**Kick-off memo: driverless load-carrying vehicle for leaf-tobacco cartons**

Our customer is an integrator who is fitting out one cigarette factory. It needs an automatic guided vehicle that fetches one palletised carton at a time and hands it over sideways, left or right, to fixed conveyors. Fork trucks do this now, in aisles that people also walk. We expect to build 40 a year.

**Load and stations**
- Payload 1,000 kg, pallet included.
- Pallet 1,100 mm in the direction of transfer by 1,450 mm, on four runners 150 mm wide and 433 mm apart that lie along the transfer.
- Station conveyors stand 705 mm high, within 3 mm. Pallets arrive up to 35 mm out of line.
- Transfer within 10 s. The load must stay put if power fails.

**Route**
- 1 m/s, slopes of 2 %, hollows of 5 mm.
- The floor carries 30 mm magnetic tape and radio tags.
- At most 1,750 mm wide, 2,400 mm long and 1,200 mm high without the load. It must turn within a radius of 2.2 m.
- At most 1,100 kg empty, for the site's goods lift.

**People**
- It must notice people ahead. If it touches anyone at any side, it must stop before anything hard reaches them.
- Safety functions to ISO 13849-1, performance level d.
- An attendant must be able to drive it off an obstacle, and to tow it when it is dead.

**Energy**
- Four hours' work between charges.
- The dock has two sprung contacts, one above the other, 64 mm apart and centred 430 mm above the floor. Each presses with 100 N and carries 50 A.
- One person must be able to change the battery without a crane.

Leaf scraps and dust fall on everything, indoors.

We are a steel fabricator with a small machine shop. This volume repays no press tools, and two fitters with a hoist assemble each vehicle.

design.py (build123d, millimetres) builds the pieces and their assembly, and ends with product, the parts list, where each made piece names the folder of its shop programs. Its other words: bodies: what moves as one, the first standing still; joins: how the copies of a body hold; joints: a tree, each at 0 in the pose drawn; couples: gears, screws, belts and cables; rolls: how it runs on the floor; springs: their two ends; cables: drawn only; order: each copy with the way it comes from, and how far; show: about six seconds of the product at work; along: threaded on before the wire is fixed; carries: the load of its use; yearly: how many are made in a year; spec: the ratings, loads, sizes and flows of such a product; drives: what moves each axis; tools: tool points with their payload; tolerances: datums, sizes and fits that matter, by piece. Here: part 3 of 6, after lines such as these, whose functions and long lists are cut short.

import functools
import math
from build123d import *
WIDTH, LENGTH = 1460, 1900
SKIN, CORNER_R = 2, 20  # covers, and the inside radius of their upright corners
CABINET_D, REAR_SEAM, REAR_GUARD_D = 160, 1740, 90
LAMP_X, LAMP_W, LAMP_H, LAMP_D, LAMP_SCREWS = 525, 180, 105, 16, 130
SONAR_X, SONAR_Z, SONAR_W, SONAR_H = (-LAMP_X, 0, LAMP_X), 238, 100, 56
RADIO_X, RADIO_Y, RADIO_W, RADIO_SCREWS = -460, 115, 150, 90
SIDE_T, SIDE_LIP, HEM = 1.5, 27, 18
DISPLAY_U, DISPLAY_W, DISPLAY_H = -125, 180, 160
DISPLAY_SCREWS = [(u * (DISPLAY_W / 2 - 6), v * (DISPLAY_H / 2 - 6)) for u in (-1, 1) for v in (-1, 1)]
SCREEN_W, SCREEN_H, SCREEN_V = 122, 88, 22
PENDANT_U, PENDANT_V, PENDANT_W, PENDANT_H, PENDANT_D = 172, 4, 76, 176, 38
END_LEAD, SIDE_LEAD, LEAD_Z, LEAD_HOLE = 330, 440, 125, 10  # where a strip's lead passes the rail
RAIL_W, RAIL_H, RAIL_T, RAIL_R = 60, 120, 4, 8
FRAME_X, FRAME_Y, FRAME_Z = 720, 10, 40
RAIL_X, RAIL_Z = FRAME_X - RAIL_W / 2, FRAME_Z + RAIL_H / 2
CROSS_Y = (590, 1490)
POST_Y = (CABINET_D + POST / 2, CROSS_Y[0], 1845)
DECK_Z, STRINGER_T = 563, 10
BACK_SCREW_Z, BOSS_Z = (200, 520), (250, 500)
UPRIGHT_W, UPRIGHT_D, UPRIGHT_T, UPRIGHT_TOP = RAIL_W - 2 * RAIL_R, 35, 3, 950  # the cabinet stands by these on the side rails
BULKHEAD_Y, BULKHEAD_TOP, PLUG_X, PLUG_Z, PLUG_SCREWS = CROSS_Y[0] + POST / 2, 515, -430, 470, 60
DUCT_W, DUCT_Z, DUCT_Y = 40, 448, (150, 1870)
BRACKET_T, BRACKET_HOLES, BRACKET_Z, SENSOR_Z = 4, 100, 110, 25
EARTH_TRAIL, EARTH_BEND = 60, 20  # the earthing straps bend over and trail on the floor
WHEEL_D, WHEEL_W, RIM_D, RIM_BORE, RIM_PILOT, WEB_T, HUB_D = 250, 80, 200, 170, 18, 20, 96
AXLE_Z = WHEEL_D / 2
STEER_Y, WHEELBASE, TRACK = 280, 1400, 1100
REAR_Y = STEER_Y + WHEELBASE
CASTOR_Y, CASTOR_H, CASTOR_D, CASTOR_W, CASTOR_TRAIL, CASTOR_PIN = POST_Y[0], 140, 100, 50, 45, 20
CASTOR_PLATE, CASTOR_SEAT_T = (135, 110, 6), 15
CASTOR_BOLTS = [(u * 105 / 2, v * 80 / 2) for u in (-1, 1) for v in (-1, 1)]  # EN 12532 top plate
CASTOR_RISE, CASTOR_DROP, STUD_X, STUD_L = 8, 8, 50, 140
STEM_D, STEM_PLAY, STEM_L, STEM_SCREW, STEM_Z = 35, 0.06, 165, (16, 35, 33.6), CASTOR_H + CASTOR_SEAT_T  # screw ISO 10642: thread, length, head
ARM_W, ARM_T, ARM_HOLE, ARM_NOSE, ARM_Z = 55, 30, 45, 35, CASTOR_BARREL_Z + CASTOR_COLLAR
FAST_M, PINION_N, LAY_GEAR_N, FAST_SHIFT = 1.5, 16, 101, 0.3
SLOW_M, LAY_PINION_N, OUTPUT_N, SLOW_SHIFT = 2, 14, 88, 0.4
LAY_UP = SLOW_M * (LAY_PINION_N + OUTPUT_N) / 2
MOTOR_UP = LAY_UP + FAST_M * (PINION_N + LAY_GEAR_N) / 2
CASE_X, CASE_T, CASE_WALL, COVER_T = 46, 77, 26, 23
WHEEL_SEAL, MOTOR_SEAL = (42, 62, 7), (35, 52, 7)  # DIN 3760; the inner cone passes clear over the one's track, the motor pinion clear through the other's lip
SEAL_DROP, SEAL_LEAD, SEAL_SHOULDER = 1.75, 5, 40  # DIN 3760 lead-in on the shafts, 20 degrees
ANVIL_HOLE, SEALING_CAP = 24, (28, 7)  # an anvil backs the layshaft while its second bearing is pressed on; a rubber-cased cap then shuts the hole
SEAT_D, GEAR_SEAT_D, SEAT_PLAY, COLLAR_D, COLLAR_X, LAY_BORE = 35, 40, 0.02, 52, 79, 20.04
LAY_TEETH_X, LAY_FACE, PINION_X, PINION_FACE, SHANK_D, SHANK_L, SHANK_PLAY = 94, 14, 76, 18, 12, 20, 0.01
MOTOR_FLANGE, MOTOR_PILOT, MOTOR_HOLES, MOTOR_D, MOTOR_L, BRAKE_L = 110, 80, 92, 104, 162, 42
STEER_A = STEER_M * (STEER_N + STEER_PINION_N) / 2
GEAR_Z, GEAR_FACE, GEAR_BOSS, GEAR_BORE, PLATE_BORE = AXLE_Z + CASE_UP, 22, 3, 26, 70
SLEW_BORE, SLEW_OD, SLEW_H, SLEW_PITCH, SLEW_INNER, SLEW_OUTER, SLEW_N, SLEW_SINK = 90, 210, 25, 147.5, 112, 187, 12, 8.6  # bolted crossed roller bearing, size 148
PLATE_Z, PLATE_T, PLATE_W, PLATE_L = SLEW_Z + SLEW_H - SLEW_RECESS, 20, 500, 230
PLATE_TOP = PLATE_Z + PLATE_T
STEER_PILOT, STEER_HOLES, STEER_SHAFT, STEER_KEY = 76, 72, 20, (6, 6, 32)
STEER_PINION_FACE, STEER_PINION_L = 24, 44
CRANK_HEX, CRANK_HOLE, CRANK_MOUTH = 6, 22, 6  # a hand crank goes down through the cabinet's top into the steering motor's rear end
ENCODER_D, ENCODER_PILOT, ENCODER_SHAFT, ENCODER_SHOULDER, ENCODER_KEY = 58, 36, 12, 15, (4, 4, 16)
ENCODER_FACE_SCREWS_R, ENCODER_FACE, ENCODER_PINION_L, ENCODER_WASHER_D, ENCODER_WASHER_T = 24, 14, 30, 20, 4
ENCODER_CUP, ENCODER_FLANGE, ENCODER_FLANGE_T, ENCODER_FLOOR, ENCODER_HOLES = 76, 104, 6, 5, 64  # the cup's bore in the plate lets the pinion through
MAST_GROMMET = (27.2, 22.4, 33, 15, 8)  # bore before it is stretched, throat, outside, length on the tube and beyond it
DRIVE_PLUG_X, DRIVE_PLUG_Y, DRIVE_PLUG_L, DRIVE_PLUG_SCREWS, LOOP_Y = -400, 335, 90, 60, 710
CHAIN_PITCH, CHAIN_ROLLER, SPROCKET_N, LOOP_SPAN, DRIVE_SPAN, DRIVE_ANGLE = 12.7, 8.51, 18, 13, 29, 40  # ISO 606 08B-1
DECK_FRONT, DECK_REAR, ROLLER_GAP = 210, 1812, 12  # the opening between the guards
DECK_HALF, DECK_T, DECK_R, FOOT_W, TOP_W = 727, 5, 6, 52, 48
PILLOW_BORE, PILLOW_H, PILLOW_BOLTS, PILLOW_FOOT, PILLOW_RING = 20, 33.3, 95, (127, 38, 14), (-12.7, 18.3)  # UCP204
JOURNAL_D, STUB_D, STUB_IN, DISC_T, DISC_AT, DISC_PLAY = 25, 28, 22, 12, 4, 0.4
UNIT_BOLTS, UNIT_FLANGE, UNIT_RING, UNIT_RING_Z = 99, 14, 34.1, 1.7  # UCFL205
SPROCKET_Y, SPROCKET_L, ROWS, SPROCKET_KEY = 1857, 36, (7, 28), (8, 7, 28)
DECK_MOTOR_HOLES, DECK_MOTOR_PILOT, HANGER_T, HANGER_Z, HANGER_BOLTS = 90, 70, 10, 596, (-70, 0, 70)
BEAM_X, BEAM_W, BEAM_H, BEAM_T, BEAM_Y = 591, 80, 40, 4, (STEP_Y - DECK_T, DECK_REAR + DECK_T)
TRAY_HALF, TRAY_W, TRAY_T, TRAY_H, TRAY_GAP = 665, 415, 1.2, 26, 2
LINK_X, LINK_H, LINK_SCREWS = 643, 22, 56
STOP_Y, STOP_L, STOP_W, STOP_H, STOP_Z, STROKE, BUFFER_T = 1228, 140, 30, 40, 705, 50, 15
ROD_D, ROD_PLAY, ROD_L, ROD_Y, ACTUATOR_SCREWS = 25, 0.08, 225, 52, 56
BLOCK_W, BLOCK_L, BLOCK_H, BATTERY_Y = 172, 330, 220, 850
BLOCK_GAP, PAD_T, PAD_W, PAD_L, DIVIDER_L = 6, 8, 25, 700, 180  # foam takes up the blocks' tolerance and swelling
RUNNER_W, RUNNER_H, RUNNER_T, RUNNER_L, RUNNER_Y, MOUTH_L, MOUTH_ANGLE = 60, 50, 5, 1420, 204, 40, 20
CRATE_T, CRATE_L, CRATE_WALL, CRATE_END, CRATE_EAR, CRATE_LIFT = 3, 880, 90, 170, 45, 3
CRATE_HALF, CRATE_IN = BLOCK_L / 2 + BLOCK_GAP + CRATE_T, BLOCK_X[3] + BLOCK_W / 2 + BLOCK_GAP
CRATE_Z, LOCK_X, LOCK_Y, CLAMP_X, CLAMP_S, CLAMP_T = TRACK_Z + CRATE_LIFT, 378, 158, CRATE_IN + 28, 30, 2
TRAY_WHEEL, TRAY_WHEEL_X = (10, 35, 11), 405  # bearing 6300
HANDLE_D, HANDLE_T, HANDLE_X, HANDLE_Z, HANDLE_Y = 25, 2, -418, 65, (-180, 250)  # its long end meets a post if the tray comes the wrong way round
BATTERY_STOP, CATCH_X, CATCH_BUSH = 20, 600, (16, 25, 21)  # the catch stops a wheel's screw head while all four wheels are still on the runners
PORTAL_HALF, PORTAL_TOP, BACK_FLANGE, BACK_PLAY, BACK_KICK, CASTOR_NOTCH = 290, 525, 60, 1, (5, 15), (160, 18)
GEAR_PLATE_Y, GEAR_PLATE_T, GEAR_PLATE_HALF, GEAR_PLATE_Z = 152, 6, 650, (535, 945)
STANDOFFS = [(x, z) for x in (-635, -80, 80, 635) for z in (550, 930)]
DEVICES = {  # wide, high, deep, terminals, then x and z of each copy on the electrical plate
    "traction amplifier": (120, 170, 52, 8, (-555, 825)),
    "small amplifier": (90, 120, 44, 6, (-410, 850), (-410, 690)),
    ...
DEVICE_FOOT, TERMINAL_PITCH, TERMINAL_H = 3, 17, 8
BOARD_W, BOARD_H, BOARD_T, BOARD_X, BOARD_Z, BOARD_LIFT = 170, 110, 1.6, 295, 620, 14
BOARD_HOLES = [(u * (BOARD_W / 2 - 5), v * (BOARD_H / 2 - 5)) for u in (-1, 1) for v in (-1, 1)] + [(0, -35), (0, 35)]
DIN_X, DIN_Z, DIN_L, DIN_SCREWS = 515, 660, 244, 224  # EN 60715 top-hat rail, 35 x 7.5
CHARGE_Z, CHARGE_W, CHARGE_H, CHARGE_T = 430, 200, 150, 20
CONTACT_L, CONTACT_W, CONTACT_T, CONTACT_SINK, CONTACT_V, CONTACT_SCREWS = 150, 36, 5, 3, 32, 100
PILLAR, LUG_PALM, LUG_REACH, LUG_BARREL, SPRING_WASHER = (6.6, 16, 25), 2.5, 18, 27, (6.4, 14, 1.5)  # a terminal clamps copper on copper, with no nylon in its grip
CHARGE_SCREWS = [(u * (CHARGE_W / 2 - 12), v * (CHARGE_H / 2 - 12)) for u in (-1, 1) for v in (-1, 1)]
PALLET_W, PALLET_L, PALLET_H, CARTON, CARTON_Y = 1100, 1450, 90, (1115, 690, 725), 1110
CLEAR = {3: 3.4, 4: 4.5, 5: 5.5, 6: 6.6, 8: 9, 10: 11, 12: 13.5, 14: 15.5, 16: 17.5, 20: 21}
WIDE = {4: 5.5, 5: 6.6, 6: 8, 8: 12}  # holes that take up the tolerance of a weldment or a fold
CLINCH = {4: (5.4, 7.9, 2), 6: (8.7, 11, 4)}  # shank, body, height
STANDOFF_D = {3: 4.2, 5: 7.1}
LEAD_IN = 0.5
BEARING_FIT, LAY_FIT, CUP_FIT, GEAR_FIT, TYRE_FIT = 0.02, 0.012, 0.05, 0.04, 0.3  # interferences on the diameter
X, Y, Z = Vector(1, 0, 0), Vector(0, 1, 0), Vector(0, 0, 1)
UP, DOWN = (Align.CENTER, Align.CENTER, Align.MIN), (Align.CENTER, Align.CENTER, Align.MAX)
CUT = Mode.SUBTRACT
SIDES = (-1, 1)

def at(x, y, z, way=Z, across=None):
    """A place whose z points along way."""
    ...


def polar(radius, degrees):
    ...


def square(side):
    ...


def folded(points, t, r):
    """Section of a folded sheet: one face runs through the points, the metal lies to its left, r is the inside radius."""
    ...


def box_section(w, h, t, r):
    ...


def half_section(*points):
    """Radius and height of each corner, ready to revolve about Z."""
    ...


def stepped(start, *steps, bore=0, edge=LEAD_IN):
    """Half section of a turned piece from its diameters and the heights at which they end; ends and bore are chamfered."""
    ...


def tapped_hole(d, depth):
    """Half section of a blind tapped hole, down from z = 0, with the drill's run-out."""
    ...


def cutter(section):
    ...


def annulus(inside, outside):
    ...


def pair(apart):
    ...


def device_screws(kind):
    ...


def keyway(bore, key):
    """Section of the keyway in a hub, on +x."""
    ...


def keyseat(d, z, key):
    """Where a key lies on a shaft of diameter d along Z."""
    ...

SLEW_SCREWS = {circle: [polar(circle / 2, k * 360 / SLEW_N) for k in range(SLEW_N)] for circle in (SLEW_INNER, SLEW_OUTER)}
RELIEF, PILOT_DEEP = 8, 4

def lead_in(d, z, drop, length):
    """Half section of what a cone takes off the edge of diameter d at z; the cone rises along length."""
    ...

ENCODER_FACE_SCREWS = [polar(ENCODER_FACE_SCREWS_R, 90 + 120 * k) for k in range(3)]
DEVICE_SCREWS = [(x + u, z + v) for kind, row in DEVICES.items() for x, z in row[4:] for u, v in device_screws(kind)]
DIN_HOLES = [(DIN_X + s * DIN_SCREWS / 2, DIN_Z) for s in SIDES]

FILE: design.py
def make_electrical_plate():  # it also spreads the amplifiers' heat
    low, high = GEAR_PLATE_Z
    with BuildPart() as plate:
        with BuildSketch():
            with Locations((0, (low + high) / 2)):
                RectangleRounded(2 * GEAR_PLATE_HALF, high - low, 5)
            with Locations((0, low)):
                RectangleRounded(110, 400, 10, mode=CUT)  # round the steering motor
            for spots, d in ((STANDOFFS, CLEAR[5]), (DEVICE_SCREWS + DIN_HOLES, 4), ([(BOARD_X + u, BOARD_Z + v) for u, v in BOARD_HOLES], STANDOFF_D[3])):
                with Locations(*spots):
                    Circle(d / 2, mode=CUT)
        extrude(amount=GEAR_PLATE_T)
    return plate.part


def make_io_board():
    with BuildPart() as board:
        with BuildSketch():
            Rectangle(BOARD_W, BOARD_H)
            with Locations(*BOARD_HOLES):
                Circle(3.2 / 2, mode=CUT)
        extrude(amount=BOARD_T)
    return board.part


def make_battery_tray():
    w, x, t, high = CRATE_HALF, CRATE_IN, CRATE_T, CRATE_T + BLOCK_H + BLOCK_GAP
    with BuildPart() as tray:
        extrude(Plane.YZ * folded([(-w, CRATE_WALL), (-w, 0), (w, 0), (w, CRATE_WALL)], t, t), CRATE_L / 2, both=True)
        with Locations(*[(s * CRATE_L / 2, 0) for s in SIDES]):
            Box(CRATE_L - 2 * x + 4 * t, CRATE_END + 4 * t, 4 * t, mode=CUT)  # reliefs beside the end walls
        ends = [(-x - CRATE_EAR, high - t), (-x - t, high - t), (-x - t, 0), (x + t, 0), (x + t, high - t), (x + CRATE_EAR, high - t)]
        extrude(Plane.XZ * folded(ends, t, t), CRATE_END / 2, both=True)
        with Locations(*[(-LOCK_X, s * LOCK_Y) for s in SIDES]):
            Hole(CLEAR[10] / 2)
        with Locations(*[at(s * TRAY_WHEEL_X, 0, TRAY_WHEEL[1] / 2 - CRATE_LIFT, Y) for s in SIDES]):
            Hole((TRAY_WHEEL[0] + 0.2) / 2)
        with Locations(at(HANDLE_X, 0, HANDLE_Z, Y)):
            Hole((HANDLE_D + 0.4) / 2)
        with Locations(*pair(2 * CLAMP_X)):
            Hole(WIDE[6] / 2)
    return tray.part


def make_battery_handle():
    with BuildPart() as bar:
        extrude(annulus(HANDLE_D - 2 * HANDLE_T, HANDLE_D), HANDLE_Y[1] - HANDLE_Y[0])
    return bar.part


def make_battery_clamp():
    with BuildPart() as bar:
        extrude(Plane.YZ * box_section(CLAMP_S, CLAMP_S, CLAMP_T, 2 * CLAMP_T), CLAMP_X + 15, both=True)
        with GridLocations(2 * CLAMP_X, 0, 2, 1):
            Hole(CLEAR[6] / 2)
    return bar.part


CONTACT_HOLES = [(u * CONTACT_SCREWS / 2, v * CONTACT_V) for v in SIDES for u in SIDES]
CONTACT_MIDDLES = [(0, v * CONTACT_V) for v in SIDES]


def charging_outline():
    with BuildSketch() as outline:
        RectangleRounded(CHARGE_W, CHARGE_H, 8)
    return outline.sketch


def contact_bed(side):
    with BuildSketch(Plane.XY.offset(CHARGE_T)) as bed:
        with Locations((0, side * CONTACT_V)):
            RectangleRounded(CONTACT_L + 0.6, CONTACT_W + 0.6, 6)
    return bed.sketch


def make_charging_block():
    with BuildPart() as block:
        extrude(charging_outline(), CHARGE_T)
        for side in SIDES:
            extrude(contact_bed(side), -CONTACT_SINK, mode=CUT)
        with Locations(*CONTACT_HOLES):
            Hole(CLEAR[6] / 2)
        with Locations(*CONTACT_MIDDLES):
            Hole((PILLAR[1] + 1) / 2)
        with Locations(*[at(u, v, 0, -Z) for u, v in CHARGE_SCREWS]):
            add(cutter(tapped_hole(5, 12)), mode=CUT)
    return block.part


def make_contact_strip():
    with BuildPart() as strip:
        with BuildSketch():
            RectangleRounded(CONTACT_L, CONTACT_W, 6)
        extrude(amount=CONTACT_T)
        with Locations(*[(s * CONTACT_SCREWS / 2, 0, CONTACT_T) for s in (-1, 0, 1)]):
            CounterSinkHole(CLEAR[6] / 2, 13.5 / 2, counter_sink_angle=90)
    return strip.part


# ---------------------------------------------------------------- standard parts

ACROSS_FLATS = {4: 7, 6: 10, 8: 13, 10: 16, 12: 18, 14: 21, 20: 30}
BOLT_HEAD = {6: 4, 8: 5.3, 10: 6.4, 12: 7.5, 14: 8.8, 20: 12.5}
NUT_H = {4: 3.2, 6: 5.2, 8: 6.8, 10: 8.4, 12: 10.8, 14: 12.8, 20: 18}
CAP_HEAD = {3: 5.5, 4: 7, 5: 8.5, 6: 10, 8: 13, 10: 16}
HEX_KEY = {3: 2.5, 4: 3, 5: 4, 6: 5, 8: 6, 10: 8}
WASHERS = {4: (4.3, 9, 0.8), 6: (6.4, 12, 1.6), 8: (8.4, 16, 1.6), 10: (10.5, 20, 2)}
HEAVY_WASHER = 8.4, 23, 4  # DIN 6340 M8, hardened: it bridges a wide hole

STANDARD = {  # screws in tapped metal are set with medium-strength thread locker; nuts have nylon inserts, but for the charging terminals' and those that are jammed
    "Bumper bolt": "ISO4762 M8x16", "Castor screw": "ISO4762 M10x20", "Cover pin": "STUD M5x6", "Bracket screw": "ISO4762 M4x10", "Bracket washer": "ISO7089 M4",
    "Castor stud": f"ROD M12x{STUD_L}", "Castor stop nut": "ISO4032 M12", "Castor drop nut": "ISO10511 M12", "Shelf screw": "ISO7380 M5x12",
    "Tape sensor screw": "ISO4762 M4x20", "Tag reader screw": "ISO4762 M4x10", "Duct screw": "ISO7380 M5x8",
    "Bulkhead screw": "ISO4762 M4x12", "Bulkhead nut": "ISO10511 M4", "Fork bolt": "ISO4017 M12x20", "Axle bolt": "ISO4017 M20x150", "Axle nut": "ISO10511 M20",
    "Gear cover screw": "ISO4762 M6x35", "Bearing cap screw": "ISO4762 M6x25", "Gear cover dowel": "ISO2338 6x24", "Motor screw": "ISO4762 M8x25", "Wheel bolt": "ISO4017 M12x30",
    "Leg screw": "ISO4762 M10x30", "Leg dowel": "ISO2338 8x24", "Inner ring screw": "ISO4762 M8x30", "Outer ring screw": "ISO4762 M8x30", "Steering dog": "ISO4762 M10x20", "Steering stop": "ISO4762 M10x30",
    "Steering motor screw": "ISO4762 M6x25", "Encoder screw": "ISO4762 M5x16", "Pinion set screw": "ISO4026 M5x8", "Encoder face screw": "ISO4762 M4x12", "Encoder end screw": "ISO4762 M5x12",
    "Bridge bolt": "ISO4017 M12x40", "Bridge dowel": "ISO2338 8x24", "Mast screw": "ISO4762 M5x16", "Drive plug screw": "ISO4762 M4x12", "Drive plug nut": "ISO10511 M4",
    "Pillow bolt": "ISO4762 M10x30", "Pillow washer": "ISO7089 M10", "Apron screw": "ISO4762 M4x45",
    "Bearing bolt": "ISO4017 M14x40", "Bearing nut": "ISO10511 M14", "Bearing set screw": "ISO4026 M6x5", "Sprocket set screw": "ISO4026 M6x8",
    "Front guide screw": "ISO4762 M8x90", "Guide screw": "ISO4762 M8x50", "Guide washer": "ISO7089 M8", "Hanger bolt": "ISO4017 M10x30", "Hanger washer": "ISO7089 M10", "Hanger nut": "ISO10511 M10",
    "Roller motor screw": "ISO4762 M8x20", "Beam screw": "ISO4017 M12x20", "Deck screw": "ISO4017 M8x16", "Tray screw": "ISO7380 M4x6", "Link screw": "ISO7380 M4x10",
    "Stop screw": "ISO4762 M8x40", "Actuator screw": "ISO4762 M4x10", "Guard screw": "ISO7380 M5x8",
    "Back screw": "ISO4762 M8x16", "Cabinet nut": "CLINCH M6", "Cabinet screw": "ISO7380 M6x10", "Plate standoff": "STANDOFF M5x8", "Plate screw": "ISO7380 M5x12",
    "Device screw": "ISO7380 M4x8", "Board standoff": "STANDOFF M3x14", "Board screw": "ISO4762 M3x6", "Slope nut": "CLINCH M4", "Panel screw": "ISO7380 M4x12", "Display screw": "ISO7380 M4x12",
    "Holder screw": "ISO7380 M4x6", "Lamp screw": "ISO7380 M5x10", "Radio screw": "ISO7380 M5x10", "Rear cover screw": "ISO7380 M6x8",
    "Charging block screw": "ISO7380 M5x12", "Contact screw": "ISO10642 M6x35", "Contact washer": "ISO7089 M6", "Contact nut": "ISO10511 M6", "Terminal screw": "ISO10642 M6x45", "Terminal nut": "ISO4032 M6",
    "Tray wheel screw": "ISO4762 M10x30", "Tray wheel washer": "ISO7089 M10", "Tray wheel nut": "ISO10511 M10", "Battery clamp screw": "ISO4762 M6x45", "Battery clamp nut": "ISO10511 M6",
}


@functools.cache
def make_standard(name):
    """A screw, nut, washer, pin or clinch part by its standard and size."""
    kind, size = name.split()
    d, length = (*map(int, size.lstrip("M").split("x")), 0)[:2]
    r, socket = d / 2, None
    with BuildPart() as part:
        if kind in ("ISO4762", "ISO7380", "ISO10642", "ISO4017", "ISO4026", "ROD"):
            revolve(half_section((0, 0), (r, 0), (r, 0.5 - length), (r - 0.5, -length), (0, -length)), Axis.Z)
        if kind == "ISO4762":
            revolve(half_section((0, 0), (CAP_HEAD[d] / 2, 0), (CAP_HEAD[d] / 2, 0.9 * d), (CAP_HEAD[d] / 2 - 0.1 * d, d), (0, d)), Axis.Z)
            socket = d, HEX_KEY[d], 0.55 * d
        if kind == "ISO7380":
            head = 0.95 * d if d < 6 else 0.875 * d
            revolve(half_section((0, 0), (head, 0), (head, 0.1 * d), (0.75 * head, 0.38 * d), (0.42 * head, 0.55 * d), (0, 0.55 * d)), Axis.Z)
            socket = 0.55 * d, HEX_KEY[d] * 0.8, 0.35 * d
        if kind == "ISO10642":
            Cone(r, 1.12 * d, 0.62 * d, align=DOWN)
            socket = 0, HEX_KEY[d] * 0.8, 0.4 * d
        if kind == "ISO4026":
            socket = 0, r, 0.4 * length
        if kind in ("ISO4017", "ISO4032", "ISO10511"):
            with BuildSketch():
                RegularPolygon(ACROSS_FLATS[d] / 2, 6, major_radius=False)
            extrude(amount=BOLT_HEAD[d] if kind == "ISO4017" else NUT_H[d])
        if kind == "ISO10511":
            Cylinder(0.47 * ACROSS_FLATS[d], NUT_H[d] + max(1.8, 0.3 * d), align=UP)
        if kind == "ISO7089":
            Cylinder(WASHERS[d][1] / 2, WASHERS[d][2], align=UP)
            Hole(WASHERS[d][0] / 2)
        if kind == "ISO2338":
            revolve(stepped(0, (d, length), edge=0.1 * d), Axis.Z)
        if kind == "STUD":
            revolve(half_section((0, 0), (r, 0), (r, length - 0.6), (r - 0.6, length), (0, length)), Axis.Z)
            Cylinder(r + 0.04, SIDE_T, align=UP)  # the ribbed flush head that clinches the sheet
        if kind == "CLINCH":
            Cylinder(CLINCH[d][0] / 2, 0.9, align=DOWN)
            Cylinder(CLINCH[d][1] / 2, CLINCH[d][2], align=UP)
        if kind == "STANDOFF":
            Cylinder(STANDOFF_D[d] / 2, length, align=UP)
        if kind in ("ISO4032", "ISO10511", "CLINCH", "STANDOFF"):
            Hole(r)
        if socket:
            with BuildSketch(Plane.XY.offset(socket[0])):
                RegularPolygon(socket[1] / 2, 6, major_radius=False)
            extrude(amount=-socket[2], mode=CUT)
    return part.part


@functools.cache
def make_ring(bore, outside, width):
    with BuildPart() as ring:
        Cylinder(outside / 2, width, align=UP)
        Hole(bore / 2)
    return ring.part


@functools.cache
def make_key(key):
    with BuildPart() as part:
        with BuildSketch():
            SlotOverall(key[2], key[0])
        extrude(amount=key[1])
    return part.part


@functools.cache
def make_thin_nut(d, flats, high):
    with BuildPart() as nut:
        with BuildSketch():
            RegularPolygon(flats / 2, 6, major_radius=False)
            Circle(d / 2, mode=CUT)
        extrude(amount=high)
    return nut.part


def make_shoulder_screw():
    """ISO 7379, 8 x 10 with M6."""
    with BuildPart() as screw:
        revolve(stepped(-11, (6, 0), (8, 10), (13, 15.5)), Axis.Z)
        with BuildSketch(Plane.XY.offset(15.5)):
            RegularPolygon(4 / 2, 6, major_radius=False)
        extrude(amount=-3.3, mode=CUT)
    return screw.part


def make_stem_screw():
    d, length, head = STEM_SCREW
    with BuildPart() as screw:
        revolve(half_section((0, 0), (head / 2, 0), (d / 2, (d - head) / 2), (d / 2, 1 - length), (d / 2 - 1, -length), (0, -length)), Axis.Z)
        with BuildSketch():
            RegularPolygon(10 / 2, 6, major_radius=False)
        extrude(amount=-5, mode=CUT)
    return screw.part


def make_flanged_bush(bore, outside, length, rim, flange):
    """z = 0 under the flange."""
    with BuildPart() as bush:
        revolve(stepped(flange - length, (outside, 0), (rim, flange), bore=bore, edge=0.3), Axis.Z)
    return bush.part


def index_plunger():
    """Body, and pin with its knob; the spring inside is left out"""
    d, reach = CATCH_BUSH[0], CATCH_BUSH[2] + RUNNER_T
    with BuildPart() as body:
        add(make_thin_nut(8.1, 19, 8))
        extrude(annulus(8.1, d), -reach)
    return body.part, cutter(stepped(-reach - 8, (8, 8), (16, 25), (31, 37)))


@functools.cache
def make_pad(length, wide, thick):
    with BuildPart() as pad:
        Box(length, wide, thick, align=UP)
    return pad.part


def make_mast_grommet():
    """Pushed over the tube's end, which lies on z = 0; its throat flares."""
    bore, throat, outside, grip, lip = MAST_GROMMET
    with BuildPart() as grommet:
        revolve(half_section((bore / 2, -grip), (outside / 2, -grip), (outside / 2, lip), (bore / 2, lip), (throat / 2, 0), (bore / 2, 0)), Axis.Z)
    return grommet.part


def castor():
    """Top plate, fork and wheel, about the swivel's axis on the floor."""
    under_plate, w = CASTOR_H - CASTOR_PLATE[2], CASTOR_W / 2 + 0.2
    crown, hub = under_plate - 14, (CASTOR_TRAIL, CASTOR_D / 2)
    with BuildPart() as plate:
        with BuildSketch(Plane.XY.offset(under_plate)):
            RectangleRounded(*CASTOR_PLATE[:2], 10)
            with Locations(*CASTOR_BOLTS):
                Circle(CLEAR[10] / 2, mode=CUT)
        extrude(amount=CASTOR_PLATE[2])
        revolve(stepped(crown - 6, (CASTOR_PIN + 20, crown - 0.1), (CASTOR_PIN, under_plate + 1)), Axis.Z)
    with BuildPart() as fork:
        with BuildSketch(Plane.YZ) as leg:
            Polygon((-32, crown + 1), (hub[0] - 16, hub[1] - 18), (hub[0] + 20, hub[1] - 18), (32, crown + 1), align=None)
            fillet(leg.vertices().sort_by(Axis.Y)[:2], 14)
        extrude(amount=w + 6, both=True)
        Box(2 * w, 2 * CASTOR_D, CASTOR_H, align=UP, mode=CUT)
        extrude(Plane.XY.offset(crown) * annulus(CASTOR_PIN + 0.1, 92), under_plate - 0.1 - crown)
        with BuildSketch(Plane.YZ):
            with Locations(hub):
                Circle(CASTOR_PIN / 2)
        extrude(amount=w, both=True)
    with BuildPart() as wheel:
        with Locations(at(0, *hub, X)):
            add(cutter(stepped(-CASTOR_W / 2, (CASTOR_D, CASTOR_W / 2), bore=CASTOR_PIN + 0.1, edge=2)))
    return plate.part, fork.part, wheel.part


def ball_bearing(bore, outside, width):
    """Inner and outer ring of a sealed bearing."""
    middle = bore + 0.32 * (outside - bore)
    return cutter(stepped(0, (middle, width), bore=bore)), cutter(stepped(0, (outside, width), bore=middle + 0.6))


def taper_bearing(bore, outside, width, cup_width, cone_width, roller, count, angle, lean, apex, reach, corner=1.5):
    """Cone with its rollers and cage, and cup; the cup's back lies on z = 0. The tracks meet at z = apex, reach from a roller's middle."""
    half, track = math.radians(angle - lean), math.tan(math.radians(angle))
    slope, long = math.tan(math.radians(lean) - half), 0.68 * cone_width
    low, high, front = width - 0.87 * cone_width, width - 0.19 * cone_width, width - cone_width
    r_low, r_high = (low - apex) * slope + 0.05, (high - apex) * slope + 0.05
    cage, flare = (bore + outside) / 4 + 0.2 * roller, 0.41 * cone_width * math.tan(math.radians(lean))
    with BuildPart() as cup:
        Cylinder(outside / 2, cup_width, align=UP)
        fillet(cup.edges().filter_by(GeomType.CIRCLE).sort_by(Axis.Z)[0], corner)
        Cone(0.04 - apex * track, 0.04 + (cup_width - apex) * track, cup_width, align=UP, mode=CUT)
    with BuildPart() as cone:
        with Locations((0, 0, (low + high) / 2)):
            Cone(cage - flare, cage + flare, 0.82 * cone_width)
            Cone(cage - flare - 0.12 * roller, cage + flare - 0.12 * roller, 0.82 * cone_width, mode=CUT)
        with Locations(*[Rot(0, 0, 360 * k / count) * Pos(0, 0, apex) * Rot(0, lean, 0) * Pos(0, 0, reach) for k in range(count)]):
            Cone((reach - long / 2) * math.tan(half), (reach + long / 2) * math.tan(half), long)
        revolve(half_section((bore / 2, front), (r_low + 0.12 * roller, front), (r_low + 0.12 * roller, low), (r_low, low), (r_high, high),
                             (r_high + 0.35 * roller, high), (r_high + 0.35 * roller, width), (bore / 2, width)), Axis.Z)
        fillet(cone.edges().filter_by(GeomType.CIRCLE).group_by(Axis.Z)[-1].sort_by(SortBy.RADIUS)[0], corner)
    return cone.part, cup.part


def make_lip_seal(bore, outside, width):
    r, rim = bore / 2, outside / 2
    with BuildPart() as seal:
        revolve(half_section((r + 1, 0), (rim, 0), (rim, width), (rim - 1.5, width), (rim - 1.5, 1.5), (r + 2.2, 1.5), (r + 2, width - 1), (r, width - 1), (r, width - 2)), Axis.Z)
    return seal.part


def make_sealing_cap():
    r, width = SEALING_CAP[0] / 2, SEALING_CAP[1]
    with BuildPart() as cap:
        revolve(half_section((0, 0), (r, 0), (r, width - LEAD_IN), (r - LEAD_IN, width), (r - 2, width), (r - 2, 1.5), (0, 1.5)), Axis.Z)
    return cap.part


def loop(plan, cord_d):
    """A cord that follows the rim of a plan."""
    path = plan.faces()[0].outer_wire()
    with BuildPart() as cord:
        with BuildSketch(Plane(path @ 0, z_dir=path % 0)):
            Circle(cord_d / 2)
        sweep(path=path)
    return cord.part


def make_oil_plug():
    with BuildPart() as plug:
        Cylinder(10 / 2, 10, align=DOWN)
        Cylinder(15 / 2, 4, align=UP)
        with BuildSketch(Plane.XY.offset(4)):
            RegularPolygon(5 / 2, 6, major_radius=False)
        extrude(amount=-5, mode=CUT)
    return plug.part


def make_breather():
    with BuildPart() as plug:
        revolve(stepped(-10, (10, 6), (13, 14), bore=3), Axis.Z)
        add(make_thin_nut(10, 14, 6))
    return plug.part


def make_tyre():
    """Its band is bored RIM_D as sold, and drawn as the rim stretches it."""
    with BuildPart() as tyre:
        r, w, band = WHEEL_D / 2, WHEEL_W / 2, (RIM_D + TYRE_FIT - BEARING_FIT) / 2
        revolve(half_section((band, -w), (r - 12, -w), (r, 4 - w), (r, w - 4), (r - 12, w), (band, w)), Axis.Z)
    return tyre.part


# ---------------------------------------------------------------- bought drive units

ROTOR_D, REAR_SHAFT, ENCODER_L = 60, 14, 28

def make_traction_stator():
    with BuildPart() as motor:
        with BuildSketch():
            RectangleRounded(MOTOR_FLANGE, MOTOR_FLANGE, 6)
            with Locations(*square(MOTOR_HOLES)):
                Circle(CLEAR[8] / 2, mode=CUT)
        extrude(amount=-12)
        Cylinder(MOTOR_PILOT / 2 - 0.02, PILOT_DEEP - 0.5, align=UP)
        Cylinder(MOTOR_D / 2, MOTOR_L, align=DOWN)
        with Locations((MOTOR_D / 2, 0, -CASE_X)):
            Box(24, 46, 46)  # terminal box, under the steering axis
        revolve(stepped(-MOTOR_L - 1, (REAR_SHAFT + 0.1, 18 - MOTOR_L), (ROTOR_D + 2, -20), (MOTOR_SEAL[0] + 0.1, 10), edge=0.1), Axis.Z, mode=CUT)
    return motor.part


def make_traction_rotor():
    end, land = PINION_X - CASE_X, PILOT_DEEP + MOTOR_SEAL[2] + 1 + SEAL_LEAD
    with BuildPart() as rotor:
        revolve(stepped(4 - MOTOR_L - BRAKE_L - ENCODER_L, (REAR_SHAFT, 18.1 - MOTOR_L), (ROTOR_D, -20.1), (MOTOR_SEAL[0], land), (SHANK_D + 10, end)), Axis.Z)
        revolve(lead_in(MOTOR_SEAL[0], land, SEAL_DROP, -SEAL_LEAD), Axis.Z, mode=CUT)
        with Locations((0, 0, end)):
            Cylinder(SHANK_D / 2, SHANK_L + 2, align=DOWN, mode=CUT)
        with Locations(at(0, 0, end - SHANK_L / 2, X)):
            Hole(3 / 2)
    return rotor.part


def make_traction_brake():
    with BuildPart() as brake:
        Cylinder(MOTOR_D / 2 - 1, BRAKE_L, align=DOWN)
        Cylinder(42, 7.2, align=DOWN, mode=CUT)
        Hole(REAR_SHAFT / 2 + 1)
        with Locations((0, -MOTOR_D / 2 - 4, -BRAKE_L / 2)):
            Box(30, 20, 20)  # release yoke, pulled by a Bowden cable
    return brake.part


def make_traction_encoder():
    with BuildPart() as encoder:
        revolve(stepped(-ENCODER_L, (58, 0), edge=2), Axis.Z)
        Cylinder(REAR_SHAFT / 2 + 0.05, ENCODER_L - 3, align=DOWN, mode=CUT)
    return encoder.part


def slewing_rings():
    p, h, c, gap = SLEW_PITCH / 2, 7, SLEW_H / 2, 0.25
    with BuildPart() as inner:
        revolve(stepped(0, (2 * (p - gap), SLEW_H), bore=SLEW_BORE, edge=1), Axis.Z)
        revolve(half_section((p - 1, c - h), (p, c - h), (p + h, c), (p, c + h), (p - 1, c + h)), Axis.Z)
        with Locations(*SLEW_SCREWS[SLEW_INNER]):
            Hole(8 / 2)
    with BuildPart() as outer:
        revolve(stepped(0, (SLEW_OD, SLEW_H), bore=2 * (p + gap), edge=1), Axis.Z)
        revolve(half_section((p, c - h - gap), (p + gap + h, c), (p, c + h + gap)), Axis.Z, mode=CUT)
        with Locations(*[(x, y, SLEW_H) for x, y in SLEW_SCREWS[SLEW_OUTER]]):
            CounterBoreHole(CLEAR[8] / 2, 14 / 2, SLEW_SINK)
    return inner.part, outer.part


STEER_PINION_Z, ENCODER_PINION_Z, STEER_MOTOR_H, ENCODER_H = GEAR_Z + 1, GEAR_Z + 4, 240, 52
STEER_KEY_Z = STEER_PINION_Z + STEER_PINION_L / 2 - PLATE_TOP
ENCODER_Z = PLATE_Z + ENCODER_FLOOR
ENCODER_END, ENCODER_KEY_Z = ENCODER_PINION_Z + 1 - ENCODER_Z, ENCODER_PINION_Z + ENCODER_PINION_L / 2 - ENCODER_Z


def flange(side, holes, d):
    with BuildSketch() as plan:
        RectangleRounded(side, side, 5)
        with Locations(*square(holes)):
            Circle(d / 2, mode=CUT)
    return plan.sketch


def make_steering_motor():
    with BuildPart() as motor:
        extrude(flange(88, STEER_HOLES, CLEAR[6]), 10)
        revolve(stepped(-5, (STEER_PILOT - 0.05, 0), (80, 120), (54, STEER_MOTOR_H), edge=1), Axis.Z)
        with BuildSketch(Plane.XY.offset(120)):
            RectangleRounded(60, 60, 8)
        extrude(amount=95)
        with Locations((0, -30, 190)):
            Box(40, 20, 24)  # power and feedback sockets
        revolve(stepped(-6, (STEER_SHAFT + 0.1, 5), (50.2, 25.2), edge=0.1), Axis.Z, mode=CUT)
        with Locations((0, 0, STEER_MOTOR_H)):
            Cone(CRANK_HEX, CRANK_HOLE / 2, CRANK_MOUTH, align=DOWN, mode=CUT)  # leads the hand crank in
        with BuildSketch(Plane.XY.offset(STEER_MOTOR_H - CRANK_MOUTH)):
            RegularPolygon(CRANK_HEX / 2, 6, major_radius=False)
        extrude(amount=-10, mode=CUT)  # in the rotor's end, which is drawn as one with the housing
    return motor.part


def make_steering_motor_shaft():
    with BuildPart() as shaft:
        revolve(stepped(STEER_PINION_Z - PLATE_TOP, (STEER_SHAFT, 5.1), (50, 25.1)), Axis.Z)
        with BuildSketch(keyseat(STEER_SHAFT, STEER_KEY_Z, STEER_KEY)):
            SlotOverall(STEER_KEY[2], STEER_KEY[0])
        extrude(amount=STEER_KEY[1], mode=CUT)
    return shaft.part


def make_angle_encoder():
    with BuildPart() as encoder:
        revolve(stepped(-10, (ENCODER_PILOT - 0.05, 0), (ENCODER_D, ENCODER_H), edge=1), Axis.Z)
        revolve(stepped(-11, (ENCODER_SHOULDER + 0.1, 15), (40.2, 18.2), edge=0.1), Axis.Z, mode=CUT)
        with Locations(*ENCODER_FACE_SCREWS):
            Cylinder(4 / 2, 9, align=UP, mode=CUT)
    return encoder.part


def make_angle_encoder_shaft():
    with BuildPart() as shaft:
        revolve(stepped(ENCODER_END, (ENCODER_SHAFT - SEAT_PLAY, ENCODER_PINION_Z + ENCODER_PINION_L - ENCODER_Z), (ENCODER_SHOULDER, 15.1), (40, 18.1)), Axis.Z)
        with BuildSketch(keyseat(ENCODER_SHAFT, ENCODER_KEY_Z, ENCODER_KEY)):
            SlotOverall(ENCODER_KEY[2], ENCODER_KEY[0])
        extrude(amount=ENCODER_KEY[1], mode=CUT)
        with Locations((0, 0, ENCODER_END)):
            Cylinder(5 / 2, 12, align=UP, mode=CUT)
    return shaft.part


def make_limit_switch():
    with BuildPart() as switch:
        revolve(stepped(GEAR_Z + GEAR_FACE + 12 - PLATE_TOP, (12, 18), (9, 26)), Axis.Z)
    return switch.part


ROLLER_MOTOR_L, MOTOR_KEY_Z = 330, SPROCKET_Y + SPROCKET_L / 2 - DECK_REAR - DECK_T


def make_roller_motor():
    with BuildPart() as motor:
        extrude(flange(112, DECK_MOTOR_HOLES, 8), -12)
        revolve(stepped(-ROLLER_MOTOR_L, (90, -280), (100, -120), (96, 0), (DECK_MOTOR_PILOT, 5), edge=1), Axis.Z)
        with Locations((0, -50, -230)):
            Box(50, 30, 60)  # terminal box
        revolve(stepped(-30.2, (60.2, -10), (JOURNAL_D + 0.1, 6), edge=0.1), Axis.Z, mode=CUT)
    return motor.part


def make_roller_motor_shaft():
    with BuildPart() as shaft:
        revolve(stepped(-30.1, (60, -10.1), (JOURNAL_D, MOTOR_KEY_Z + SPROCKET_L / 2)), Axis.Z)
        with BuildSketch(keyseat(JOURNAL_D, MOTOR_KEY_Z, SPROCKET_KEY)):
            SlotOverall(SPROCKET_KEY[2], SPROCKET_KEY[0])
        extrude(amount=SPROCKET_KEY[1], mode=CUT)
    return shaft.part


UNIT_RIM, UNIT_GRUB, PILLOW_RIM, PILLOW_GRUB = 33.7, 31, 28.2, 13.5


def make_bearing_housing():
    with BuildPart() as housing:
        with BuildSketch() as plan:
            Polygon((-82, 0), (0, -37), (82, 0), (0, 37), align=None)
            fillet(plan.vertices().sort_by(Axis.X)[1:3], 33)
            fillet([v for v in plan.vertices() if abs(v.Y) < 1], 12)
            with GridLocations(UNIT_BOLTS, 0, 2, 1):
                Circle(15.5)
            with GridLocations(UNIT_BOLTS, 0, 2, 1):
                Circle(16 / 2, mode=CUT)
        extrude(amount=UNIT_FLANGE)
        revolve(half_section((0, UNIT_FLANGE), (32, UNIT_FLANGE), (31, 27), (0, 27)), Axis.Z)
        Hole(UNIT_RIM / 2 + 0.05)
        with Locations(at(0, 0, 20, Y)):
            Cylinder(3, 39, align=UP)  # grease nipple
        Hole(UNIT_RIM / 2 + 0.05)
    return housing.part


def make_pillow_block():
    """z lies along the shaft, y points up."""
    with BuildPart() as housing:
        with BuildSketch(Plane.XZ.offset(PILLOW_H)):
            RectangleRounded(*PILLOW_FOOT[:2], 8)
            with Locations(*pair(PILLOW_BOLTS)):
                SlotOverall(18, 13, mode=CUT)
        extrude(amount=-PILLOW_FOOT[2])
        Cylinder(PILLOW_H - 1.6, 20)
        Hole(PILLOW_RIM / 2 + 0.05)
    return housing.part


def make_bearing_insert(bore, rim, start, end, grub):
    """One of its two set screws is drawn"""
    with BuildPart() as ring:
        revolve(stepped(start, (rim, end), bore=bore), Axis.Z)
        with Locations(at(0, 0, grub, X)):
            Cylinder(6 / 2, rim, align=UP, mode=CUT)
    return ring.part


PITCH_R, SPROCKET_HUB = CHAIN_PITCH / 2 / math.sin(math.pi / SPROCKET_N), 50


def make_sprocket(rows):
    r, wide = CHAIN_ROLLER / 2 + 0.1, 7.2
    with BuildSketch() as gap:
        with BuildLine():
            foot, mouth = (PITCH_R - 0.45 * r, 0.893 * r), (PITCH_R + 4, 0.893 * r + 3)
            ThreePointArc(foot, (PITCH_R - r, 0), (foot[0], -foot[1]))
            Polyline((foot[0], -foot[1]), (mouth[0], -mouth[1]), mouth, foot)
        make_face()
    with BuildSketch() as teeth:
        Circle(PITCH_R + 2.5)
        with PolarLocations(0, SPROCKET_N):
            add(gap.sketch, mode=CUT)
    with BuildPart() as sprocket:
        Cylinder(SPROCKET_HUB / 2, SPROCKET_L, align=UP)
        for z in rows:
            extrude(Pos(0, 0, z) * teeth.sketch, wide / 2, both=True)
        Hole(JOURNAL_D / 2)
        extrude(keyway(JOURNAL_D, SPROCKET_KEY), SPROCKET_L, mode=CUT)
        with Locations(at(0, 0, SPROCKET_L / 2, X)):
            Cylinder(6 / 2, SPROCKET_HUB, align=UP, mode=CUT)
    return sprocket.part


def make_chain(span):
    """A closed 08B chain round two equal sprockets, span pitches apart along x."""
    half = [Vector(k * CHAIN_PITCH, PITCH_R) for k in range(span)]
    half += [Vector(span * CHAIN_PITCH, 0) + Vector(polar(PITCH_R, 90 - k * 360 / SPROCKET_N)) for k in range(SPROCKET_N // 2)]
    pins = half + [Vector(span * CHAIN_PITCH, 0) - p for p in half]
    links = [Location((p + q) / 2, (0, 0, math.degrees(math.atan2(q.Y - p.Y, q.X - p.X)))) for p, q in zip(pins, pins[1:] + pins[:1])]
    with BuildPart() as chain:
        with BuildSketch():
            with Locations(*pins):
                Circle(CHAIN_ROLLER / 2)
        extrude(amount=7.75 / 2, both=True)
        for plates, inside, high in ((links[::2], 7.75, 11.8), (links[1::2], 11.3, 10.6)):
            with BuildSketch(Plane.XY.offset(inside / 2), Plane.XY.offset(-inside / 2 - 1.775)):
                with Locations(*plates):
                    SlotCenterToCenter(CHAIN_PITCH, high)
            extrude(amount=1.775)
    return chain.part


ACTUATOR_L, PISTON_Z, HOLDING_BRAKE = 150, -78, (38, 25)


def make_stop_actuator():
    with BuildPart() as housing:
        with BuildSketch():
            RectangleRounded(ACTUATOR_SCREWS + 14, 44, 4)
            with Locations(*pair(ACTUATOR_SCREWS)):
                Circle(CLEAR[4] / 2, mode=CUT)
        extrude(amount=-6)
        with BuildSketch():
            RectangleRounded(42, 42, 6)
        extrude(amount=-ACTUATOR_L)
        with Locations((0, 0, -ACTUATOR_L)):
            Cylinder(HOLDING_BRAKE[0] / 2, HOLDING_BRAKE[1], align=DOWN)
        revolve(stepped(PISTON_Z - STROKE, (24.2, PISTON_Z + 10), (14.1, 1), edge=0.05), Axis.Z, mode=CUT)
    return housing.part


def make_stop_actuator_rod():
    top = STOP_Z - DECK_Z + BEAM_H
    with BuildPart() as rod:
        revolve(stepped(PISTON_Z, (24, PISTON_Z + 10), (14, top)), Axis.Z)
        with Locations((0, 0, top)):
            Cylinder(8 / 2, 16, align=DOWN, mode=CUT)
    return rod.part


# ---------------------------------------------------------------- bought electrical units: z = 0 on the face that they are mounted on

BARREL_D, BARREL_L, BUTTON_L, SONAR_L, SPIGOT = 22, 16, 42, 20, 10


def make_button_body(collar=29.5, high=10, length=BUTTON_L):
    with BuildPart() as body:
        revolve(stepped(-length, (BARREL_D - 2, -BARREL_L), (BARREL_D, 0), (collar, high)), Axis.Z)
        with Locations((0, 0, high)):
            Cylinder(BARREL_D / 2, 6, align=DOWN, mode=CUT)
    return body.part


def make_button_cap():
    with BuildPart() as cap:
        revolve(stepped(4, (BARREL_D, 14), edge=1), Axis.Z)
    return cap.part


def make_mushroom():
    with BuildPart() as head:
        revolve(stepped(4, (BARREL_D, 20), (40, 36)), Axis.Z)
        fillet(head.edges().group_by(Axis.Z)[-3], 0.3)
        revolve(half_section((0, 36), (19.5, 36), (15, 39), (0, 41)), Axis.Z)
    return head.part


def make_switch_key():
    with BuildPart() as key:
        revolve(stepped(4, (BARREL_D, 13), edge=1), Axis.Z)
        with BuildSketch(Plane.YZ):
            with Locations((0, 22)):
                RectangleRounded(20, 24, 6)
        extrude(amount=1.2, both=True)
    return key.part


def make_pendant_plug():
    with BuildPart() as plug:
        revolve(stepped(-25, (BARREL_D - 2, -BARREL_L), (BARREL_D, 0), (26, 4), (18, 20), (10, 28)), Axis.Z)
    return plug.part


def make_sonar():
    with BuildPart() as sensor:
        with BuildSketch():
            RectangleRounded(SONAR_W, SONAR_H, 5)
        extrude(amount=8)
        chamfer(sensor.edges().group_by(Axis.Z)[-1], 1.5)
        with Locations(*[(s * SONAR_W / 4.4, 0, 8) for s in SIDES]):
            Cylinder(17, 2, align=DOWN, mode=CUT)  # sender and receiver
        revolve(stepped(-SONAR_L, (BARREL_D - 2, -BARREL_L), (BARREL_D, 1)), Axis.Z)
    return sensor.part


def lens_outline():
    with BuildSketch(Plane.XY.offset(LAMP_D - 6)) as outline:
        RectangleRounded(LAMP_W - 28, LAMP_H - 28, 14)
    return outline.sketch


def make_lamp_body():
    with BuildPart() as lamp:
        with BuildSketch():
            RectangleRounded(LAMP_W, LAMP_H, 24)
        extrude(amount=LAMP_D)
        fillet(lamp.edges().group_by(Axis.Z)[-1], 6)
        extrude(lens_outline(), LAMP_D, mode=CUT)
        Cylinder(13 / 2, SPIGOT, align=DOWN)
        with GridLocations(LAMP_SCREWS, 0, 2, 1):
            Cylinder(5 / 2, 11, align=UP, mode=CUT)
    return lamp.part


def make_lamp_lens():
    with BuildPart() as lens:
        extrude(lens_outline(), 13)
        fillet(lens.edges().group_by(Axis.Z)[-1], 6)
        with Locations((0, 0, LAMP_D + 7)):
            with GridLocations(0, 10, 1, 5):
                Box(LAMP_W - 56, 3, 1, align=DOWN, mode=CUT)  # flutes
    return lens.part


def make_radio():
    with BuildPart() as radio:
        with BuildSketch():
            RectangleRounded(RADIO_W, 56, 6)
        extrude(amount=16)
        fillet(radio.edges().group_by(Axis.Z)[-1], 3)
        with GridLocations(RADIO_W - 20, 0, 2, 1):
            Cylinder(5, 35, align=UP)
            Cylinder(3, 105, align=UP)
        Cylinder(13 / 2, SPIGOT, align=DOWN)
        with GridLocations(RADIO_SCREWS, 0, 2, 1):
            Cylinder(5 / 2, 11, align=UP, mode=CUT)
    return radio.part


def make_crank_plug():
    with BuildPart() as plug:
        revolve(stepped(-8, (CRANK_HOLE, 0), (CRANK_HOLE + 8, 3), edge=1), Axis.Z)
    return plug.part


BEZEL_T, DISPLAY_DEEP = 8, 34


def make_display():
    with BuildPart() as display:
        with BuildSketch():
            RectangleRounded(DISPLAY_W, DISPLAY_H, 5)
            with Locations(*DISPLAY_SCREWS):
                Circle(CLEAR[4] / 2, mode=CUT)
        extrude(amount=BEZEL_T)
        with BuildSketch():
            RectangleRounded(DISPLAY_W - 24, DISPLAY_H - 24, 3)
        extrude(amount=-DISPLAY_DEEP)
        with Locations((0, SCREEN_V, BEZEL_T)):
            Box(SCREEN_W, SCREEN_H, 4, align=DOWN, mode=CUT)
        with BuildSketch(Plane.XY.offset(BEZEL_T)):
            with Locations((0, -50)):
                with GridLocations(23, 18, 6, 2):
                    RectangleRounded(18, 12, 2)
        extrude(amount=1)
    return display.part


def make_screen():
    with BuildPart() as screen:
        Box(SCREEN_W, SCREEN_H, 2, align=UP)
    return screen.part


def keypad_outline():
    with BuildSketch(Plane.XY.offset(PENDANT_D - 2)) as outline:
        RectangleRounded(PENDANT_W - 16, PENDANT_H - 18, 5)
    return outline.sketch


def make_pendant():
    with BuildPart() as pendant:
        Box(PENDANT_W, PENDANT_H, PENDANT_D, align=UP)
        fillet(pendant.edges(), 6)
        Box(12, PENDANT_H, 3, align=UP, mode=CUT)
        extrude(keypad_outline(), 2, mode=CUT)
        with Locations(at(0, -PENDANT_H / 2, PENDANT_D / 2 + 1, -Y)):
            Cylinder(5, 14, align=UP)
    return pendant.part


def make_pendant_keypad():
    with BuildPart() as keypad:
        extrude(keypad_outline(), 2)
        with Locations((0, 58, PENDANT_D)):
            Box(48, 26, 1, align=DOWN, mode=CUT)
        with Locations((0, -22, PENDANT_D)):
            with GridLocations(18, 21, 3, 5):
                Cylinder(6, 1.5, align=UP)
    return keypad.part


def make_enabling_switch():
    with BuildPart() as paddle:
        with BuildSketch():
            RectangleRounded(16, 28, 4)
        extrude(amount=6)
    return paddle.part


def make_pendant_stop():
    with BuildPart() as button:
        revolve(stepped(0, (14, 4), (22, 10), edge=1), Axis.Z)
    return button.part


def make_cover_fastener():
    with BuildPart() as fastener:
        revolve(stepped(-16, (8, 0), (18, 5)), Axis.Z)
        with BuildSketch(Plane.XY.offset(4)):
            SlotOverall(56, 10)
        extrude(amount=12)
    return fastener.part


def make_photocell():
    with BuildPart() as cell:
        revolve(stepped(-32, (18, 0), (24, 6)), Axis.Z)
    return cell.part


def make_station_link():
    reach = TRAY_HALF - LINK_X - 2
    with BuildPart() as link:
        Box(2 * reach, LINK_SCREWS + 14, LINK_H, align=UP)
        with Locations(at(reach, 0, LINK_H / 2, X)):
            Cylinder(5, 1, align=UP)
        Cylinder(13 / 2, LINK_H + SPIGOT, align=UP)
        with GridLocations(0, LINK_SCREWS, 1, 2):
            Cylinder(4 / 2, 11, align=UP, mode=CUT)
    return link.part


def floor_sensor(length, deep, foot):
    with BuildPart() as sensor:
        Box(length, 30, foot, align=(Align.CENTER, Align.MIN, Align.MIN))
        Box(80, 30, deep, align=(Align.CENTER, Align.MIN, Align.MIN))
        with Locations(*[(s * BRACKET_HOLES / 2, 10) for s in SIDES]):
            Hole(CLEAR[4] / 2)
    return sensor.part


def make_earthing_strap():
    with BuildPart() as strap:
        extrude(Plane.YZ * folded([(14, 3), (-BRACKET_Z, 3), (-BRACKET_Z, -EARTH_TRAIL)], 3, EARTH_BEND), 26 / 2, both=True)
        Hole(CLEAR[4] / 2)
    return strap.part


def make_duct():
    w = DUCT_W / 2
    with BuildPart() as duct:
        with BuildSketch(Plane.XZ.offset(-DUCT_Y[1])):
            add(folded([(-w, w), (-w, -w), (w, -w), (w, w)], 1.5, 0.5))
        extrude(amount=DUCT_Y[1] - DUCT_Y[0])
        with Locations(*[at(0, y, 0, X) for y in POST_Y]):
            Hole(CLEAR[5] / 2)
    return duct.part


def terminal(kind, k):
    """Where the k-th terminal stands on a device's face."""
    w, h, d, n = DEVICES[kind][:4]
    row = min(n, int((w - 10) // TERMINAL_PITCH))
    return (k % row - (row - 1) / 2) * TERMINAL_PITCH, 12 - h / 2 + k // row * TERMINAL_PITCH, d


@functools.cache
def make_device(kind):
    w, h, d, n = DEVICES[kind][:4]
    with BuildPart() as device:
        with BuildSketch():
            RectangleRounded(w, h + 28, 3)
            with Locations(*device_screws(kind)):
                Circle(CLEAR[4] / 2, mode=CUT)
        extrude(amount=DEVICE_FOOT)
        Box(w, h, d, align=UP)
        with Locations(*[terminal(kind, k) for k in range(n)]):
            Box(14, 14, TERMINAL_H, align=UP)
        if kind in ("traction amplifier", "small amplifier", "converter", "computer"):  # cooling fins
            with Locations((0, h / 2, d)):
                with GridLocations(10, 0, int(w / 10) - 1, 1):
                    Box(6, 2 * (h - 45), 24, mode=CUT)
        if kind == "fuse block":
            with Locations((0, h / 4, d)):
                with GridLocations(20, 0, 5, 1):
                    Box(14, 36, 10, align=UP)
        if kind in ("contactor", "isolator", "sounder"):  # coil, handle or horn
            with Locations((0, h / 2 - 18, d)):
                Cylinder(14, 6, align=UP)
        if kind == "brake lever":  # the handle, folded down
            with Locations((0, 15, d)):
                Box(18, h - 30, 14, align=UP)
    return device.part


def make_din_rail():
    with BuildPart() as rail:
        extrude(Plane.YZ * folded([(-17.5, 6.5), (-13.5, 6.5), (-13.5, 0), (13.5, 0), (13.5, 6.5), (17.5, 6.5)], 1, 0.4), DIN_L / 2, both=True)
        with GridLocations(DIN_SCREWS, 0, 2, 1):
            Hole(CLEAR[4] / 2)
    return rail.part


RELAY, TERMINALS = (68, 96, 60), (128, 60, 44)


def din_module(w, h, d):
    with BuildPart() as module:
        with Locations((0, 0, 4)):
            Box(w, h, d - 4, align=UP)
        Box(w, 31, 6.5, align=UP, mode=CUT)
        with Locations((0, 0, 6.5)):
            Box(w, 35, 1, align=UP, mode=CUT)
        with Locations((0, 0, d)):
            with GridLocations(8, h - 14, int(w / 8), 2):
                Cylinder(2, 4, align=DOWN, mode=CUT)
    return module.part


BATTERY_POST, POST_UP, FUSE_H = 130, 8, 24


def make_battery():
    with BuildPart() as block:
        with BuildSketch():
            RectangleRounded(BLOCK_W, BLOCK_L, 6)
        extrude(amount=BLOCK_H)
        chamfer(block.edges().group_by(Axis.Z)[0], 3)
        with Locations(*[(0, s * BATTERY_POST, BLOCK_H) for s in SIDES]):
            Cylinder(9, POST_UP, align=UP)
            with Locations((0, 0, POST_UP)):
                Cylinder(8 / 2, 12, align=DOWN, mode=CUT)
    return block.part


def make_battery_fuse():
    with BuildPart() as fuse:
        revolve(stepped(-10, (8, 0), (22, FUSE_H)), Axis.Z)
    return fuse.part


def make_edge_clip():
    with BuildPart() as clip:
        with BuildSketch(Plane.YZ):
            with Locations((0, -1.5)):
                RectangleRounded(5, 10, 1, align=(Align.CENTER, Align.MIN))
            Rectangle(SKIN, 10, align=(Align.CENTER, Align.MIN), mode=CUT)
        extrude(amount=PORTAL_HALF - 25, both=True)
    return clip.part


def make_battery_plug():
    with BuildPart() as plug:
        Box(PLUG_SCREWS + 16, 50, DEVICE_FOOT, align=UP)
        Box(46, 28, 60, align=UP)
        Cylinder(38 / 2, 24, align=DOWN)
        with GridLocations(PLUG_SCREWS, 0, 2, 1):
            Hole(CLEAR[4] / 2)
    return plug.part


def make_drive_plug():
    with BuildPart() as plug:
        Box(DRIVE_PLUG_SCREWS + 14, 30, DEVICE_FOOT, align=UP)
        Box(44, DRIVE_PLUG_L, 28, align=UP)
        with Locations(*pair(DRIVE_PLUG_SCREWS)):
            Hole(CLEAR[4] / 2)
    return plug.part


def make_cable_lug():
    with BuildPart() as lug:
        with BuildSketch():
            with Locations((LUG_REACH / 2, 0)):
                SlotCenterToCenter(LUG_REACH, PILLAR[1])
            Circle(CLEAR[6] / 2, mode=CUT)
        extrude(amount=LUG_PALM)
        with Locations((LUG_REACH, 0)):
            Cylinder(11 / 2, LUG_BARREL, align=UP)
    return lug.part


# ---------------------------------------------------------------- the load

STRAP_X, STRAP_W = (-330, 60), 14


def make_pallet():
    with BuildPart() as pallet:
        with Locations((0, 0, PALLET_H)):
            Box(PALLET_W, PALLET_L, 22, align=DOWN)
        with GridLocations(0, (PALLET_L - 150) / 3, 1, 4):
            Box(PALLET_W, 150, PALLET_H, align=UP)
    return pallet.part


def make_strap():
    with BuildPart() as strap:
        with Locations((0, 0, CARTON[2] / 2)):
            Box(STRAP_W, CARTON[1] + 1, CARTON[2])
            Box(STRAP_W, CARTON[1] - 2, CARTON[2] - 3, mode=CUT)
    return strap.part


def make_carton():
    with BuildPart() as carton:
        Box(*CARTON, align=UP)
        with Locations(*[(x, 0) for x in STRAP_X]):
            add(make_strap(), mode=CUT)
    return carton.part


# ---------------------------------------------------------------- places

def axle(x, up=0, turn=0, way=X):
    """On the traction gearbox's axes, with x pointing up."""
    return at(x, STEER_Y, AXLE_Z + up, way) * Rot(0, 0, turn)


def under(place, z=0):
    """The same place seen from behind, z below it."""
    return place * Pos(0, 0, -z) * Rot(0, 180, 0)


def on(place, spots, z=0):
    return [place * Pos(u, v, z) for u, v in spots]


def radial(r, z):
    """A set screw on +x whose top lies at radius r."""
    return at(r, 0, z, X)


STEER = Pos(0, STEER_Y)
WHEEL_TURN, MOTOR_TURN = 180 / OUTPUT_N, 180 / PINION_N
WHEEL_SHAFT, LAYSHAFT, CASE, MOTOR = axle(0, 0, WHEEL_TURN), axle(0, LAY_UP), axle(CASE_X), axle(CASE_X, MOTOR_UP)
STEER_MOTOR, ANGLE_ENCODER = Pos(0, STEER_Y - STEER_A, PLATE_TOP), Pos(0, STEER_Y + STEER_A, ENCODER_Z)
STEER_PINION, ENCODER_PINION = Pos(0, STEER_Y - STEER_A, STEER_PINION_Z), Pos(0, STEER_Y + STEER_A, ENCODER_PINION_Z)
REAR_WHEELS = [at(s * TRACK / 2, REAR_Y, AXLE_Z, X * s) for s in SIDES]
ENDS = [Pos(0, 0), Pos(0, LENGTH) * Rot(0, 0, 180)]
BUMPER_ENDS = [end * Pos(0, FRAME_Y) for end in ENDS]
BUMPER_SIDES = [Pos(s * FRAME_X, LENGTH / 2) * Rot(0, 0, 90 * s) for s in SIDES]
BRACKETS = [at(0, y, SENSOR_Z, Y * s, X * -s) for s, y in ((1, FRAME_Y + RAIL_W), (1, CROSS_Y[1] + RAIL_W / 2), (-1, LENGTH - FRAME_Y - RAIL_W))]  # front tape sensor, tag reader, rear tape sensor
STRAPS = [at(s * BRACKET_HOLES / 2, CROSS_Y[0] - RAIL_W / 2, BRACKET_Z, -Y) for s in SIDES]
LEADS = [p * Pos(x, 0) for row, x in ((BUMPER_ENDS, END_LEAD), (BUMPER_SIDES, SIDE_LEAD)) for p in row]
CASTORS = [Pos(s * TRACK / 2, CASTOR_Y) for s in SIDES]
STEMS = [at(s * TRACK / 2, CASTOR_Y, 0, Z, X * s) for s in SIDES]  # x points at the post
STOP_NUT_Z = STEM_Z, ARM_Z - CASTOR_RISE - 2 * NUT_H[12], ARM_Z - CASTOR_RISE - NUT_H[12]  # one locks the stud; two, jammed, are the stop
BACK_HOLES = [at(s * RAIL_X, CABINET_D - SKIN - UPRIGHT_T, z, -Y) for s in SIDES for z in BACK_SCREW_Z]
